Subject: Low-voltage bushing for outdoor transformers, 3 kV and 4,500 A

Hello,

We build oil-filled transformers that stand outdoors. We need a porcelain transformer bushing with a flag terminal. It brings one low-voltage winding lead out through the earthed tank cover, insulates it from the cover and keeps the oil in. We will take 2,000 a year.

Our covers are 6 to 12 mm thick, with a plain DIN 42539 hole of 119 to 120 mm. We do not want to drill or weld anything round it. Inside, the lead ends in flat bars drilled for four M16 screws on a 100 mm square. The face they bolt to may lie at most 120 mm below the cover's underside. Outside, the busbar is 150 mm wide with its flat face vertical, and has four 18 mm holes on a 70 mm square. It can arrive from any direction, which we only learn on site.

The bushing carries 4,500 A continuously at 50 Hz. It must withstand 40 kV impulse and 10 kV in rain, with at least 60 mm clearance in air and 120 mm creepage. The busbar may push with 1,575 N, square to the terminal's face at the middle of its holes, and nothing may stay bent. Mineral oil stands inside at up to 1 bar, and there must be no leaks.

Two fitters lift it by hand, so please stay under 36 kg. The porcelain and seals above the cover must be replaceable from above, with the oil lowered to just under the cover and the winding lead still bolted on.

Please deliver each bushing mounted in a sample of 8 mm cover with our hole, no larger than 240 x 270 mm. We use it for leak tests and for heating tests at full current.

Regards

---

**What must share a 119 mm hole**

The hole has to hold a conductor for 4,500 A and enough insulation round it. Nothing else on the cover may be used for fixing. The conductor therefore comes first.

Copper at about 2 A/mm² needs some 2,250 mm². A 55 mm round bar has 2,376 mm². Brass conducts about a quarter as well. A brass bar of equal resistance would be about 110 mm thick, which leaves no room for porcelain, and it would weigh over 30 kg alone. The stem is therefore half-hard drawn copper, M55 x 3 at both ends. Its thinnest place is a 51 mm neck between the threads of nut and flag: 4,500 / 2,043 = 2.2 A/mm².

A porcelain spigot of 115 mm with a 60 mm bore fills the hole. Its wall is 27.5 mm. Fired 3% large it measures 118.5 mm and still enters.

**Holding on to a plain plate**

A flange cemented to the porcelain would need bolts in the cover, which the brief excludes. I use the conductor as the tie rod instead. A nut on top pulls the stem and a block at its foot upward, and the cover is squeezed between two porcelains. One porcelain cannot do this, since it must be wider than the hole on both sides.

At 250 Nm the nut gives 250 / (0.2 x 0.055) = 23 kN, and at 200 Nm 18 kN. The clamp loads the porcelain only in compression, always through rubber or pressboard. The spigot hangs free inside the lower cup, 14 mm off its floor with a 6 mm cover and 20 mm with a 12 mm cover. One set of pieces therefore suits every cover.

**The way over the glaze**

A plain column would need 120 mm of height for the creepage, and rain would wet all of it. A 95 mm porcelain with one 170 mm shed gives about 134 mm along the surface. A drip lip under the shed keeps a band dry. From the live disc on top to the cover is 5 + 95 + 4 = 104 mm.

**Oil round a threaded stem**

Oil fills the gap round the stem and has three ways out: under the foot, under the disc and along the stem. Flat NBR gaskets, each squeezed by 1 mm, close the first two.

For the third, an O-ring on the smooth shank would seal. The clamp would then live on 2 mm of rubber travel in all. I use a thick NBR ring instead, wedged between conical seats in a brass disc and a brass cap. It is squeezed by 4 mm, so it seals and also acts as the column's spring. It holds 102 cm³ of rubber for a room of 93 cm³, so it fills both seats and bulges into the 7 mm gap between them. I estimate that it pushes back with 22 to 25 kN; this is to be tested.

**Meeting the lead within 120 mm**

A second flag hanging in the oil would be about 250 mm long. A flat block directly under the cup puts the lead's face 104 mm below the cover. The block is brass, 160 mm square and 30 mm thick, with four M16 threads. Lead screws may enter 24 to 29 mm; longer ones would press on the lower cushion and, through it, on the porcelain.

The stem is screwed into the block over 55 mm and the thread is filled with solder. That gives about 9,500 mm² of joint, or 0.5 A/mm². Two flats on the block's boss sit in a matching hole in the cup's floor, so the block can turn only a few degrees in the cup. Four notches under the cup let the oil in.

**A flag that can be aimed**

A flag held by a locknut could be dragged off its aim as the nut is tightened, and only one flank of each thread would press. I slit the boss instead and give it two ears with M12 screws. Slack, the flag turns on the stem; tight, the thread is gripped all round. At 40 Nm each screw gives 40 / (0.2 x 0.012) = 17 kN.

One full turn moves the flag 3 mm. Between flag and nut there is 14 mm, or 10 mm with a 12 mm cover.

The palm is 150 x 20 mm brass: 1.5 A/mm² over the full width, and 2.0 in a row of holes if all the current crossed it.

**Side load**

If the stem carries the 1,575 N alone, the worst place is the thread root at the block's mouth, 431 mm below the load. There 679 Nm on a 51.3 mm core gives 51 MPa, and the clamp adds 11 MPa. Half-hard copper of this size yields from about 160 MPa, far above 62 MPa. The palm bends over the 84 mm above the boss: 132 Nm / 9,200 mm³ = 14 MPa, where forged brass yields above 100 MPa.

**Making 2,000 a year**

Flag and block are hot-forged in brass CW617N. Milled from solid, the flag would start as a block of about 36 kg. Forging asks for draft, root fillets and stock on the contact faces. The slit is sawn last.

Stem, disc and cap are turned from bar, the last two from hollow bar. The nut starts as hexagon bar. The top porcelain is turned from a clay blank. The cup is pressed, because of its keyhole and notches. Both are glazed, fired and ground on the faces that are clamped, and fits between them allow 3% firing scatter. The ring seal is compression-moulded; gaskets and pressboard cushions are die-cut.

The cover sample is laser-cut from stainless steel 304. A closed ring of plain steel round 4,500 A would overheat, and this holds for the real cover too. The buyer must be asked what his covers are made of; plain steel round the hole would have to change.

Bought parts are two M12 x 55 screws and two heavy conical spring washers.

**Order of assembly**

1. Screw the stem into the block and solder it, before any rubber or pressboard is near.
2. Lower on the lower cushion, cup and upper cushion, then pass the stem through the cover.
3. Add flange gasket, top porcelain, top gasket, disc, ring seal, cap and nut, and tighten.
4. Screw on the flag, aim it and clamp it.
5. Fill the tank under vacuum. Ease the nut under a low oil head to bleed the blind gap round the stem, then retighten.

**Check against the brief**

- Hole of 119 to 120 mm, cover of 6 to 12 mm, nothing drilled: met.
- Lead face: met, 104 mm below the cover. Both hole patterns: met.
- Any busbar direction: met.
- Clearance: met, 104 mm. Creepage: met, about 134 mm.
- 40 kV impulse and 10 kV wet: to be tested. In oil, the way from the block's boss round the spigot to the cover is only about 42 mm.
- 4,500 A: 2.2 A/mm² at the neck; temperature rise to be tested.
- 1,575 N without lasting bend: met by stem and palm.
- No leaks at 1 bar: to be tested, also under side load. If the porcelain alone took the moment, bending at the flange gasket's edge (2.8 MPa) would slightly exceed an 18 kN clamp's pressure (2.7 MPa). The stem should carry most of it, but its share must be worked out before release; if it is too small, the clamp must be stronger or the foot wider.
- Mass: met, about 35 kg with the 2.6 kg cover sample and 32.4 kg without it.
- Service from above: open. All pieces above the cover lift off, but the winding's bars must then carry about 17 kg of stem, block and cup, since the bushing has no retainer of its own. If the buyer's bars can't, one must be added.
- Cover sample: met, 212 x 244 x 8 mm.

Three further weak spots stay open. All the clamping force passes through rubber, without a stop or steel spring, so the nut must be retightened once the rubber settles. If too little force then lasts, disc springs must go under the nut. With oiled cushions, friction holds the lower parts against the nut by a small margin, an estimated 150 Nm against 125 Nm; the stem's top needs a socket for a counter-wrench, which isn't in the model yet. The bushing does not bear a short circuit's peak force alone; the busbars must brace the flag, which the buyer has yet to confirm.

design.py (build123d, millimetres) builds the pieces and their assembly, and ends with product, the parts list, where each made piece names the folder of its shop programs. Its other words: bodies: what moves as one, the first standing still; joins: how the copies of a body hold; joints: a tree, each at 0 in the pose drawn; after: joints that move first; holds_by: the pair that keeps a setting, or hand, or load; stops: copies that meet at the end of a range; order: each copy with the way it comes from, and how far; show: about six seconds of the product at work; stands: false if it is held, hung or bolted down; mounted: what a wall, door or bench holds; comes_out: pulls right out; part_of: the larger machine; carries: the load of its use; yearly: how many are made in a year; spec: the ratings, loads, sizes and flows of such a product; tools: tool points with their payload.

FILE: design.py
"""Porcelain transformer bushing, 3 kV / 4500 A, with flag terminal, clamped in a sample of tank cover."""
from math import cos, radians, tan

from build123d import *


DRAFT, FORGE_R = 1, 2.5  # draft and root fillets of the forged flag and block
EDGE = 0.5  # broken edges of turned brass

# Stem of half-hard drawn copper, ISO metric fine thread M55 x 3; the centre hole in its foot is left out
STEM_D, PITCH, STEM_CHAMFER = 55, 3, 3
STEM_L, TOP_THREAD, FOOT_THREAD = 411, 152, 68
THREAD_PLAY = 0.15  # off the stem's pitch diameter: nut and flag run, and the clamp closes without yielding
CREST_D = 54.75  # class 6g: the crests stay clear when the clamp has closed on the flanks
VENT_SLOT_W, VENT_SLOT_H = 3, 2  # across the foot: leads air and flux from the thread to the block's vent
NECK_D, NECK_L = 51, 17  # between the threads of nut and flag

# Connection block; its underside takes the winding lead: four M16 tapped through on a 100 square, screws 24 to 29 deep
BLOCK_W, BLOCK_H, BLOCK_R = 160, 30, 10
LEAD_THREAD, LEAD_PITCH, LEAD_SQUARE = 16, 2, 100
KEY_D, KEY_FLATS, KEY_H, KEY_R, KEY_DRAFT = 98, 74, 36, 10, 3  # boss that keys into the bottom porcelain
COLLAR_D, COLLAR_H = 105, 1.5  # centres the lower cushion
SOCKET_Z, RELIEF_D, RELIEF_L, VENT_D = 5, 56, 6, 6  # the stem's socket and its solder vent
VENT_SINK = 10  # keeps the bead of solder below the contact face

# Sample of the transformer's cover, with the DIN 42539 hole
COVER_X, COVER_Y, COVER_T = 212, 244, 8
COVER_HOLE = 119

# Bottom porcelain
BODY_D, CUP_H = 158, 70
NOTCH_W, NOTCH_H = 10, 7  # oil ways
CUP_BORE, CUP_FLOOR, CUP_DRAFT = 124, 26, 1
KEYHOLE_D, KEYHOLE_FLATS, KEYHOLE_EDGE = 102, 77, 3  # drafted like the boss; still takes it when fired 3% small
RECESS_D, RECESS_H = 114, 2  # keeps the floor off the block's collar and root fillet
CLAY_R, ROOT_R, CUP_EDGE = 2, 5, 1  # edges and inside corners of the porcelains

# Top porcelain, heights from its foot
TOP_H, TOP_D, FOOT_H = 95, 130, 13
CONE_D, WAIST_D = 150, 122
SHED_D, SHED_Z = 172, 75.5
LIP_D, LIP_Z, DRY_D, WAIST_Z = 162, 72, 150, 78  # drip lip and dry band under the shed
SPIGOT_D, SPIGOT_L, OIL_BORE = 115, 43, 60  # spigot for the DIN 42539 cover hole
GROOVE_W = 4  # run-out for the wheel round the spigot

# Flat rings as cut: outside, bore and thickness
TOP_GASKET = (127, 56, 5)
FLANGE_GASKET = (160, 118, 6)
UPPER_CUSHION = (160, 120, 2)
LOWER_CUSHION = (159, 106, 2)
SQUEEZE = 1  # what each rubber gasket gives under the nut; it is drawn that far into its neighbours

# Gland: pressure disc, ring seal, cap and nut
DISC_D, DISC_H, DISC_BEVEL = 128, 14, 4
CAP_D, CAP_H, GLAND_GAP = 105, 38, 7
SEAL_D, SEAL_R = 94, 12.5  # NBR of 70 Shore A; squeezed by 4 it fills both seats and bears the nut's 23 kN
SEAL_UP, SEAL_DOWN, SEAL_EDGE = 15, 14, 1  # as moulded
GLAND_BORE = 55.2  # disc and cap slide over the stem's thread and are centred by the stem
DISC_SEAT = (20, 0, 10)  # cone in degrees from the face, depth of the skirt before it, radius of the lip
CAP_SEAT = (30, 5, 2)  # its skirt shuts in the seal's crown
NUT_FLATS, NUT_H, HEX_CHAMFER = 85, 35, 30

# Flag, heights from its lower edge; busbar palm of the DIN-type 4500 A size: four holes of 18 on a 70 square
FLAG_H, FLAG_GAP = 248, 14
PALM_W, PALM_T, PALM_BACK = 150, 20, 55
PALM_HOLE, PALM_SQUARE = 18, 70
TAPER_Z, SLOPE_Z = 44, 61  # where the palm's edges run into the boss, and where its back slopes in
BOSS_W, BOSS_H, BLEND_R, BOSS_EDGE, HEEL_R = 80, 89, 30, 2, 1
EAR_TIP, EAR_W, EAR_R = 60, 56, 10
GAP_W, GAP_FLOOR, GAP_R, SLIT_W = 24, 30, 3, 4
SCREW_X, SCREW_SPACING, SPOT_D, SPOT_Y = -43, 40, 25, 26
SCREW_HOLE = 13.5

# Clamp screws ISO 4017 on heavy conical spring washers, which are flat at about the screws' 17 kN
SCREW_D, HEAD_FLATS, HEAD_H = 12, 18, 7.5
SCREW_PITCH, SCREW_L, SCREW_TIP = 1.75, 55, 0.6
WASHER = (24, 13, 2.5)

# Turns until each comes off; the flag is free after 31 and is then lifted clear of the nut's way
SCREW_TURNS, NUT_TURNS, FLAG_TURNS = 9, 48, 44

PALM_FRONT = PALM_BACK - PALM_T
PALM_Z = FLAG_H - PALM_W / 2
SCREW_ZS = [(BOSS_H + side * SCREW_SPACING) / 2 for side in (-1, 1)]
KEY_TOP = BLOCK_H + KEY_H
FLAG_DOWN = -360 * FLAG_GAP / PITCH  # degrees until the flag meets the nut

# The stack, from the block's underside
CUP_Z = BLOCK_H + LOWER_CUSHION[2]
COVER_Z = CUP_Z + CUP_H + UPPER_CUSHION[2]
FOOT_Z = COVER_Z + COVER_T + FLANGE_GASKET[2] - SQUEEZE
DISC_Z = FOOT_Z + TOP_H + TOP_GASKET[2] - SQUEEZE
CAP_Z = DISC_Z + DISC_H + GLAND_GAP
NUT_Z = CAP_Z + CAP_H
FLAG_Z = NUT_Z + NUT_H + FLAG_GAP
NECK_Z = NUT_Z + NUT_H - SOCKET_Z  # from the stem's foot

STANDING = (Align.CENTER, Align.CENTER, Align.MIN)
HANGING = (Align.CENTER, Align.CENTER, Align.MAX)


def rise(run, angle):
    return run * tan(radians(angle))


def corners(sketch, *points):
    return [sketch.vertices().sort_by_distance(point)[0] for point in points]


def flat_ring(outside, bore, thickness):
    with BuildPart() as ring:
        Cylinder(outside / 2, thickness, align=STANDING)
        Hole(bore / 2)
    return ring.part


def key_shape(diameter, flats):
    """A circle with two flats."""
    with BuildSketch() as key:
        Circle(diameter / 2)
        Rectangle(2 * diameter, flats, mode=Mode.INTERSECT)
        fillet(key.edges().filter_by(GeomType.LINE).vertices(), KEY_R)
    return key.sketch


def hexagon(flats, height):
    """A hexagon with its corners chamfered at both faces."""
    tip = flats / 2 / cos(radians(30)) + 1
    drop = rise(tip - flats / 2, HEX_CHAMFER)
    with BuildPart() as prism:
        with BuildSketch():
            RegularPolygon(flats / 2, 6, major_radius=False)
        extrude(amount=height)
        with BuildSketch(Plane.XZ):
            Polygon((0, 0), (flats / 2, 0), (tip, drop), (tip, height - drop), (flats / 2, height), (0, height), align=None)
        revolve(axis=Axis.Z, mode=Mode.INTERSECT)
    return prism.part


def key_boss(top):
    """The block's boss as forged, on the collar that facing leaves round it."""
    with BuildPart() as boss:
        with Locations((0, 0, BLOCK_H)):
            Cylinder(COLLAR_D / 2, COLLAR_H, align=STANDING)
        with BuildSketch(Plane.XY.offset(BLOCK_H + COLLAR_H)):
            add(key_shape(KEY_D, KEY_FLATS))
        extrude(amount=top - BLOCK_H - COLLAR_H, taper=KEY_DRAFT)
        collar = boss.faces().filter_by(Axis.Z).sort_by(Axis.Z)[1]
        fillet(collar.inner_wires().edges(), FORGE_R)
    return boss.part


def make_block():
    with BuildPart() as block:
        with BuildSketch(Plane.XY.offset(BLOCK_H)):
            RectangleRounded(BLOCK_W, BLOCK_W, BLOCK_R)
        extrude(amount=BLOCK_H, dir=(0, 0, -1), taper=DRAFT)
        add(key_boss(KEY_TOP))
        with Locations((0, 0, SOCKET_Z)):
            Cylinder(STEM_D / 2, KEY_TOP, align=STANDING, mode=Mode.SUBTRACT)
            Cylinder(RELIEF_D / 2, RELIEF_L, align=STANDING, mode=Mode.SUBTRACT)
        with Locations(Rot(X=180)):
            CounterSinkHole(VENT_D / 2, VENT_SINK / 2, counter_sink_angle=90)
        with GridLocations(LEAD_SQUARE, LEAD_SQUARE, 2, 2):
            Hole(LEAD_THREAD / 2)
    return block.part


def make_stem():
    with BuildPart() as stem:
        Cylinder(CREST_D / 2, STEM_L, align=STANDING)
        chamfer(stem.edges().filter_by(GeomType.CIRCLE), STEM_CHAMFER)
        with Locations((0, 0, FOOT_THREAD)):
            Cylinder(STEM_D / 2, STEM_L - FOOT_THREAD - TOP_THREAD, align=STANDING)
        Box(VENT_SLOT_W, STEM_D, VENT_SLOT_H, align=STANDING, mode=Mode.SUBTRACT)
        with BuildSketch(Plane.XZ):
            with Locations((STEM_D / 2, NECK_Z + NECK_L / 2)):
                Trapezoid(NECK_L, (STEM_D - NECK_D) / 2, 45, rotation=90, align=(Align.CENTER, Align.MIN))
        revolve(axis=Axis.Z, mode=Mode.SUBTRACT)
    return stem.part


def make_bottom_porcelain():
    with BuildPart() as cup:
        with BuildSketch(Plane.XZ) as section:
            recess = [(0, RECESS_H), (RECESS_D / 2 - RECESS_H, RECESS_H), (RECESS_D / 2, 0)]
            wall = [(BODY_D / 2, 0), (BODY_D / 2, CUP_H), (CUP_BORE / 2, CUP_H)]
            root = (CUP_BORE / 2 - rise(CUP_H - CUP_FLOOR, CUP_DRAFT), CUP_FLOOR)
            Polygon(*recess, *wall, root, (0, CUP_FLOOR), align=None)
            fillet(corners(section, root), ROOT_R)
            chamfer(corners(section, *wall), CUP_EDGE)
        revolve(axis=Axis.Z)
        with BuildSketch():
            add(key_shape(KEYHOLE_D, KEYHOLE_FLATS))
        extrude(amount=KEY_H, taper=KEY_DRAFT, mode=Mode.SUBTRACT)
        floor = cup.faces().filter_by(Axis.Z).sort_by(Axis.Z)[1:3]
        chamfer([edge for face in floor for edge in face.inner_wires().edges()], KEYHOLE_EDGE)
        # four notches let the oil in; two in the rim let the air out
        for plane, z in ((Plane.XZ, 0), (Plane.YZ, 0), (Plane.XZ, CUP_H)):
            with BuildSketch(plane):
                with Locations((0, z)):
                    SlotOverall(2 * NOTCH_H, NOTCH_W, rotation=90)
            extrude(amount=BODY_D, both=True, mode=Mode.SUBTRACT)
    return cup.part


def make_top_porcelain():
    with BuildPart() as porcelain:
        with BuildSketch(Plane.XZ) as section:
            spigot = [(OIL_BORE / 2, -SPIGOT_L), (SPIGOT_D / 2, -SPIGOT_L)]
            foot = [(BODY_D / 2, 0), (BODY_D / 2, FOOT_H), (CONE_D / 2, FOOT_H)]
            dry_band = [(WAIST_D / 2, WAIST_Z), (DRY_D / 2, WAIST_Z)]
            shed = [(LIP_D / 2, LIP_Z), (SHED_D / 2, SHED_Z), (TOP_D / 2, TOP_H), (OIL_BORE / 2, TOP_H)]
            Polygon(*spigot, (SPIGOT_D / 2, 0), *foot, *dry_band, *shed, align=None)
            fillet(corners(section, *dry_band), ROOT_R)
            fillet(corners(section, *spigot, *foot, *shed), CLAY_R)
            with Locations(((SPIGOT_D + GROOVE_W) / 2, 0)):
                Circle(GROOVE_W / 2, mode=Mode.SUBTRACT)
        revolve(axis=Axis.Z)
    return porcelain.part


def make_tank_cover():
    with BuildPart() as cover:
        Box(COVER_X, COVER_Y, COVER_T, align=STANDING)
        Hole(COVER_HOLE / 2)
    return cover.part


def make_lower_cushion():
    return flat_ring(*LOWER_CUSHION)


def make_upper_cushion():
    return flat_ring(*UPPER_CUSHION)


def make_flange_gasket():
    return flat_ring(*FLANGE_GASKET)


def make_top_gasket():
    return flat_ring(*TOP_GASKET)


def seat_depth(angle, skirt):
    return skirt + rise((SEAL_D - GLAND_BORE) / 2, angle)


def seal_seat(angle, skirt, lip):
    """The hollow for the ring seal, from the face at z = 0 upward."""
    with BuildPart() as hollow:
        with BuildSketch(Plane.XZ) as section:
            mouth, depth = (SEAL_D / 2, 0), seat_depth(angle, skirt)
            wall = [mouth, (SEAL_D / 2, skirt)] if skirt else [mouth]
            Polygon((0, -1), (CAP_D / 2, -1), (CAP_D / 2, 0), *wall, (GLAND_BORE / 2, depth), (0, depth), align=None)
            fillet(corners(section, mouth), lip)
        revolve(axis=Axis.Z)
    return hollow.part


def make_pressure_disc():
    with BuildPart() as disc:
        Cylinder(DISC_D / 2, DISC_H, align=STANDING)
        chamfer(disc.edges().sort_by(Axis.Z)[-1], DISC_BEVEL)
        Hole(GLAND_BORE / 2)
        chamfer(disc.edges().group_by(Axis.Z)[0], EDGE)
        with Locations(Pos(Z=DISC_H) * Rot(X=180)):
            add(seal_seat(*DISC_SEAT), mode=Mode.SUBTRACT)
    return disc.part


def make_ring_seal():
    """As moulded it slides on the stem; the seats of disc and cap squeeze its flanks and wedge it tight."""
    under, over = DISC_SEAT[0], CAP_SEAT[0]
    with BuildPart() as seal:
        with BuildSketch(Plane.XZ) as section:
            with BuildLine():
                crown = CenterArc((SEAL_D / 2 - SEAL_R, 0), SEAL_R, under - 90, 180 - under - over)
                low, high = crown @ 0, crown @ 1
                ends = [(high.X - rise(SEAL_UP - high.Y, 90 - over), SEAL_UP), (STEM_D / 2, SEAL_UP),
                        (STEM_D / 2, -SEAL_DOWN), (low.X - rise(SEAL_DOWN + low.Y, 90 - under), -SEAL_DOWN)]
                Polyline(high, *ends, low)
            make_face()
            fillet(corners(section, *ends), SEAL_EDGE)
        revolve(axis=Axis.Z)
    return seal.part


def make_cap():
    with BuildPart() as cap:
        Cylinder(CAP_D / 2, CAP_H, align=STANDING)
        Hole(GLAND_BORE / 2)
        chamfer(cap.edges().filter_by(GeomType.CIRCLE), EDGE)
        add(seal_seat(*CAP_SEAT), mode=Mode.SUBTRACT)
    return cap.part


def make_nut():
    with BuildPart() as nut:
        add(hexagon(NUT_FLATS, NUT_H))
        Hole(STEM_D / 2)
    return nut.part


def flag_body():
    """The flag without its holes and slit. The dies part at the palm's front face."""
    parting = Plane.YZ.offset(PALM_FRONT)
    with BuildPart() as body:
        with BuildSketch() as plan:  # boss and ears, seen from above
            radius = BOSS_W / 2 - rise(PALM_FRONT, DRAFT)
            Circle(radius)
            Polygon((0, 0), (PALM_FRONT, 0), (PALM_FRONT, BOSS_W / 2), (0, radius), align=None)
            Polygon((0, 0), (0, EAR_W / 2 + rise(EAR_TIP, DRAFT)), (-EAR_TIP, EAR_W / 2), (-EAR_TIP, 0), align=None)
            mirror(about=Plane.XZ)
            split(bisect_by=parting, keep=Keep.BOTTOM)
            fillet(plan.vertices().filter_by(lambda v: -EAR_TIP + 1 < v.X < -1 and abs(v.Y) > 1), BLEND_R)
        extrude(amount=BOSS_H)
        with BuildSketch(Plane.XZ) as side:
            with Locations((PALM_FRONT, BOSS_H / 2)):
                Trapezoid(BOSS_H, PALM_FRONT + EAR_TIP, 90 - DRAFT, rotation=90, align=(Align.CENTER, Align.MIN))
            fillet(side.vertices().group_by(Axis.X)[0], EAR_R)
        extrude(amount=BOSS_W, both=True, mode=Mode.INTERSECT)
        rim = body.edges().filter_by(Axis.Y, reverse=True).filter_by(lambda e: e.center().X < 0.1 - EAR_TIP or abs(e.center().Z - BOSS_H / 2) > 1)
        fillet(rim, BOSS_EDGE)
        with BuildSketch() as gap:  # between the ears
            with Locations((-EAR_TIP, 0)):
                Trapezoid(GAP_W, EAR_TIP - GAP_FLOOR, 90 - DRAFT, rotation=-90, align=(Align.CENTER, Align.MIN))
            fillet(gap.vertices().group_by(Axis.X)[-1], GAP_R)
        extrude(amount=BOSS_H, mode=Mode.SUBTRACT)
        with BuildSketch(parting * Pos(0, TAPER_Z)):  # a wall for the root fillet to run out on
            Rectangle(PALM_W, PALM_W, align=(Align.CENTER, Align.MIN))
        extrude(amount=PALM_T)
        root = body.edges().filter_by_position(Axis.X, PALM_FRONT - 0.1, PALM_FRONT + 0.1)
        fillet(root.filter_by_position(Axis.Z, TAPER_Z + 1, BOSS_H + 1), FORGE_R)
        split(bisect_by=parting, keep=Keep.BOTTOM)
        with BuildSketch(parting) as palm:
            Polygon((0, 0), (BOSS_W / 2, 0), (BOSS_W / 2, TAPER_Z), (PALM_W / 2, FLAG_H - PALM_W),
                    (PALM_W / 2, FLAG_H), (0, FLAG_H), align=None)
            mirror(about=Plane.YZ)
            fillet(palm.vertices().group_by(Axis.Y)[0], HEEL_R)
        extrude(amount=-FLAG_H, mode=Mode.INTERSECT)
        extrude(palm.sketch, PALM_T, taper=DRAFT)
        split(bisect_by=Plane((PALM_FRONT, 0, 0), z_dir=(-SLOPE_Z, 0, PALM_T)))
    return body.part


def make_flag():
    with BuildPart() as flag:
        add(flag_body())
        Hole(STEM_D / 2)
        with Locations(Plane.YZ * Pos(0, PALM_Z)):
            with GridLocations(PALM_SQUARE, PALM_SQUARE, 2, 2):
                Hole(PALM_HOLE / 2)
        with Locations(*[Plane.XZ * Pos(SCREW_X, z) for z in SCREW_ZS]):
            Hole(SCREW_D / 2)  # tapped in the far ear
            Cylinder(SCREW_HOLE / 2, BOSS_W, align=STANDING, mode=Mode.SUBTRACT)
            with Locations((0, 0, SPOT_Y)):
                Cylinder(SPOT_D / 2, BOSS_W, align=STANDING, mode=Mode.SUBTRACT)
        Box(EAR_TIP, SLIT_W, BOSS_H, align=(Align.MAX, Align.CENTER, Align.MIN), mode=Mode.SUBTRACT)
    return flag.part


def make_clamp_screw():
    with BuildPart() as screw:
        Cylinder(SCREW_D / 2, SCREW_L, align=HANGING)
        chamfer(screw.edges().sort_by(Axis.Z)[0], SCREW_TIP)
        add(hexagon(HEAD_FLATS, HEAD_H))
    return screw.part


def make_spring_washer():
    return flat_ring(*WASHER)


if __name__ == "__main__":
    screw, washer = make_clamp_screw(), make_spring_washer()
    seats = [Location((SCREW_X, -SPOT_Y, FLAG_Z + z), (90, 0, 90)) for z in SCREW_ZS]
    assembly = Compound(children=[
        Location((0, 0, 0)) * make_block(),  # Block-1
        Location((0, 0, SOCKET_Z)) * make_stem(),  # Stem-1
        Location((0, 0, BLOCK_H)) * make_lower_cushion(),  # Lower cushion-1
        Location((0, 0, CUP_Z)) * make_bottom_porcelain(),  # Bottom porcelain-1
        Location((0, 0, CUP_Z + CUP_H)) * make_upper_cushion(),  # Upper cushion-1
        Location((0, 0, COVER_Z)) * make_tank_cover(),  # Tank cover-1
        Location((0, 0, COVER_Z + COVER_T - SQUEEZE / 2)) * make_flange_gasket(),  # Flange gasket-1
        Location((0, 0, FOOT_Z)) * make_top_porcelain(),  # Top porcelain-1
        Location((0, 0, FOOT_Z + TOP_H - SQUEEZE / 2)) * make_top_gasket(),  # Top gasket-1
        Location((0, 0, DISC_Z)) * make_pressure_disc(),  # Pressure disc-1
        Location((0, 0, CAP_Z)) * make_ring_seal(),  # Ring seal-1
        Location((0, 0, CAP_Z)) * make_cap(),  # Cap-1
        Location((0, 0, NUT_Z)) * make_nut(),  # Nut-1
        Location((0, 0, FLAG_Z)) * make_flag(),  # Flag-1
        *[seat * washer for seat in seats],  # Spring washer
        *[seat * Pos(0, 0, WASHER[2]) * screw for seat in seats],  # Clamp screw
    ])


def stem_thread(male, start, end):
    return {"male": male, "d": STEM_D, "pitch": PITCH, "from": [0, 0, start], "to": [0, 0, end]}


def lowered(*copies):
    return [{"put": [copy], "from": [0, 0, 1], "travel": STEM_L} for copy in copies]


SLACKENED = {"lower screw": 360, "upper screw": 360}

product = {
    "name": "Porcelain transformer bushing 3 kV 4500 A with flag terminal",
    "yearly": 2000,
    "part_of": "oil-filled transformer",
    "stands": False,
    "mounted": ["Tank cover-1"],
    "pieces": {
        "Block": {"folder": "block", "material": "brass CW617N", "finish": "brass",
                  "threads": [stem_thread(False, KEY_TOP, SOCKET_Z + RELIEF_L),
                              *[{"male": False, "d": LEAD_THREAD, "pitch": LEAD_PITCH, "from": [x, y, 0], "to": [x, y, BLOCK_H]}
                                for x in (-LEAD_SQUARE / 2, LEAD_SQUARE / 2) for y in (-LEAD_SQUARE / 2, LEAD_SQUARE / 2)]]},
        "Stem": {"folder": "stem", "material": "copper ETP", "finish": "copper",
                 "threads": [stem_thread(True, 0, FOOT_THREAD), stem_thread(True, STEM_L, STEM_L - TOP_THREAD)]},
        "Lower cushion": {"folder": "lower_cushion", "material": "pressboard", "finish": "#3c3a38 card"},
        "Bottom porcelain": {"folder": "bottom_porcelain", "material": "porcelain", "finish": "#42180a glaze"},
        "Upper cushion": {"folder": "upper_cushion", "material": "pressboard", "finish": "#3c3a38 card"},
        "Tank cover": {"folder": "tank_cover", "material": "stainless steel 304", "finish": "stainless steel"},
        "Flange gasket": {"folder": "flange_gasket", "material": "rubber NBR", "finish": "black rubber"},
        "Top porcelain": {"folder": "top_porcelain", "material": "porcelain", "finish": "#42180a glaze"},
        "Top gasket": {"folder": "top_gasket", "material": "rubber NBR", "finish": "black rubber"},
        "Pressure disc": {"folder": "pressure_disc", "material": "brass CW617N", "finish": "brass"},
        "Ring seal": {"folder": "ring_seal", "material": "rubber NBR", "finish": "black rubber"},
        "Cap": {"folder": "cap", "material": "brass CW617N", "finish": "brass"},
        "Nut": {"folder": "nut", "material": "brass CW617N", "finish": "brass", "threads": [stem_thread(False, 0, NUT_H)]},
        "Flag": {"folder": "flag", "material": "brass CW617N", "finish": "brass",
                 "threads": [stem_thread(False, 0, BOSS_H),
                             *[{"male": False, "d": SCREW_D, "pitch": SCREW_PITCH, "from": [SCREW_X, GAP_W / 2, z],
                                "to": [SCREW_X, EAR_W / 2, z]} for z in SCREW_ZS]]},
        "Spring washer": {"bought": "conical spring washer M12, heavy, 13 x 24 x 2.5, A2", "material": "stainless steel 304",
                          "finish": "stainless steel", "grams": 6},
        "Clamp screw": {"bought": f"ISO4017 M{SCREW_D}x{SCREW_L}", "material": "stainless steel 304", "finish": "stainless steel"},
    },
    "bodies": {"bushing": ["Tank cover-1", "Block-1", "Stem-1"], "flag": ["Flag-1", "Spring washer-1", "Spring washer-2"],
               "lower screw": ["Clamp screw-1"], "upper screw": ["Clamp screw-2"], "nut": ["Nut-1"]},
    "joins": [["Stem-1", "Block-1", "solder"]],  # screwed home, then the thread is filled with soft solder
    "joints": [
        {"name": "aim", "type": "screw", "on": "bushing", "moves": "flag", "at": [0, 0, FLAG_Z], "axis": [0, 0, 1],
         "pitch": PITCH, "range": [FLAG_DOWN, 360 * FLAG_TURNS], "comes_out": True, "holds_by": ["Flag-1", "Stem-1"],
         "after": SLACKENED},
        {"name": "nut", "type": "screw", "on": "bushing", "moves": "nut", "at": [0, 0, NUT_Z], "axis": [0, 0, 1],
         "pitch": PITCH, "range": [0, 360 * NUT_TURNS], "comes_out": True, "after": {**SLACKENED, "aim": 360 * FLAG_TURNS}},
        *[{"name": name, "type": "screw", "on": "flag", "moves": name, "at": [SCREW_X, 0, FLAG_Z + z], "axis": [0, -1, 0],
           "pitch": SCREW_PITCH, "range": [0, 360 * SCREW_TURNS], "comes_out": True} for name, z in zip(("lower screw", "upper screw"), SCREW_ZS)],
    ],
    # at 0 the nut and the screws are at full torque; that ends their travel, not a rigid stop
    "stops": [{"joint": "aim", "at": FLAG_DOWN, "between": ["Flag-1", "Nut-1"]},
              {"joint": "nut", "at": 0, "between": ["Nut-1", "Cap-1"]},
              {"joint": "lower screw", "at": 0, "between": ["Clamp screw-1", "Spring washer-1"]},
              {"joint": "upper screw", "at": 0, "between": ["Clamp screw-2", "Spring washer-2"]}],
    "order": [
        {"put": ["Block-1"]},
        {"put": ["Stem-1"], "from": [0, 0, 1], "travel": KEY_TOP},
        *lowered("Lower cushion-1", "Bottom porcelain-1", "Upper cushion-1", "Tank cover-1", "Flange gasket-1", "Top porcelain-1",
                 "Top gasket-1", "Pressure disc-1", "Ring seal-1", "Cap-1", "Nut-1", "Flag-1"),
        {"put": ["Spring washer-1", "Spring washer-2"], "from": [0, -1, 0], "travel": SCREW_L},
        {"put": ["Clamp screw-1", "Clamp screw-2"], "from": [0, -1, 0], "travel": BOSS_W},
    ],
    "show": [
        {"move": {"lower screw": 1800, "upper screw": 1800}, "seconds": 1.2},
        {"move": {"aim": 180}, "seconds": 2},
        {"move": {"aim": 0}, "seconds": 2},
        {"move": {"lower screw": 0, "upper screw": 0}, "seconds": 1.2},
    ],
    "carries": [{"on": ["Flag-1"], "newtons": 1575, "way": [1, 0, 0]}],  # the busbars' side load
    "spec": {
        "volts": 3000, "amps": 4500, "hz": 50, "bil_kv": 40, "watts_lost": 200,
        "ka": 100,  # thermal, for 2 s; the stem bears the fault's peak force only if the busbars brace the flag
        "cooling": "ONAN",  # by the transformer's oil below and still air above
        "grams": 35000,  # with the cover sample
        "size": [COVER_X, COVER_Y, FLAG_Z + FLAG_H],
        "mates": [["Top porcelain-1", "bushing 3/4500"], ["Tank cover-1", "tank hole 3/4500"],
                  ["Flag-1", f"holes {PALM_SQUARE}"], ["Block-1", f"holes {LEAD_SQUARE}"], ["Block-1", f"M{LEAD_THREAD}"]],
        "loads": [{"joint": "nut", "newton_metres": 250}, *[{"joint": name, "newton_metres": 40} for name in SLACKENED]],
        # the bore is blind and fills with the tank, under vacuum; "out" is its top, which is bled by easing the nut
        "flows": [{"of": "mineral oil", "bar": 1, "in": [0, NOTCH_W - BODY_D / 2, CUP_Z + NOTCH_H / 2],
                   "out": [0, -(STEM_D + OIL_BORE) / 4, FOOT_Z + TOP_H - NOTCH_W]}],
        # the winding's bars stay bolted on and carry the stem; the oil is lowered and the flag taken off before the nut
        "swap": {"pull": [0, 0, 1], "grip": "Top porcelain-1", "release": "nut", "live": False, "tools": True},
    },
}
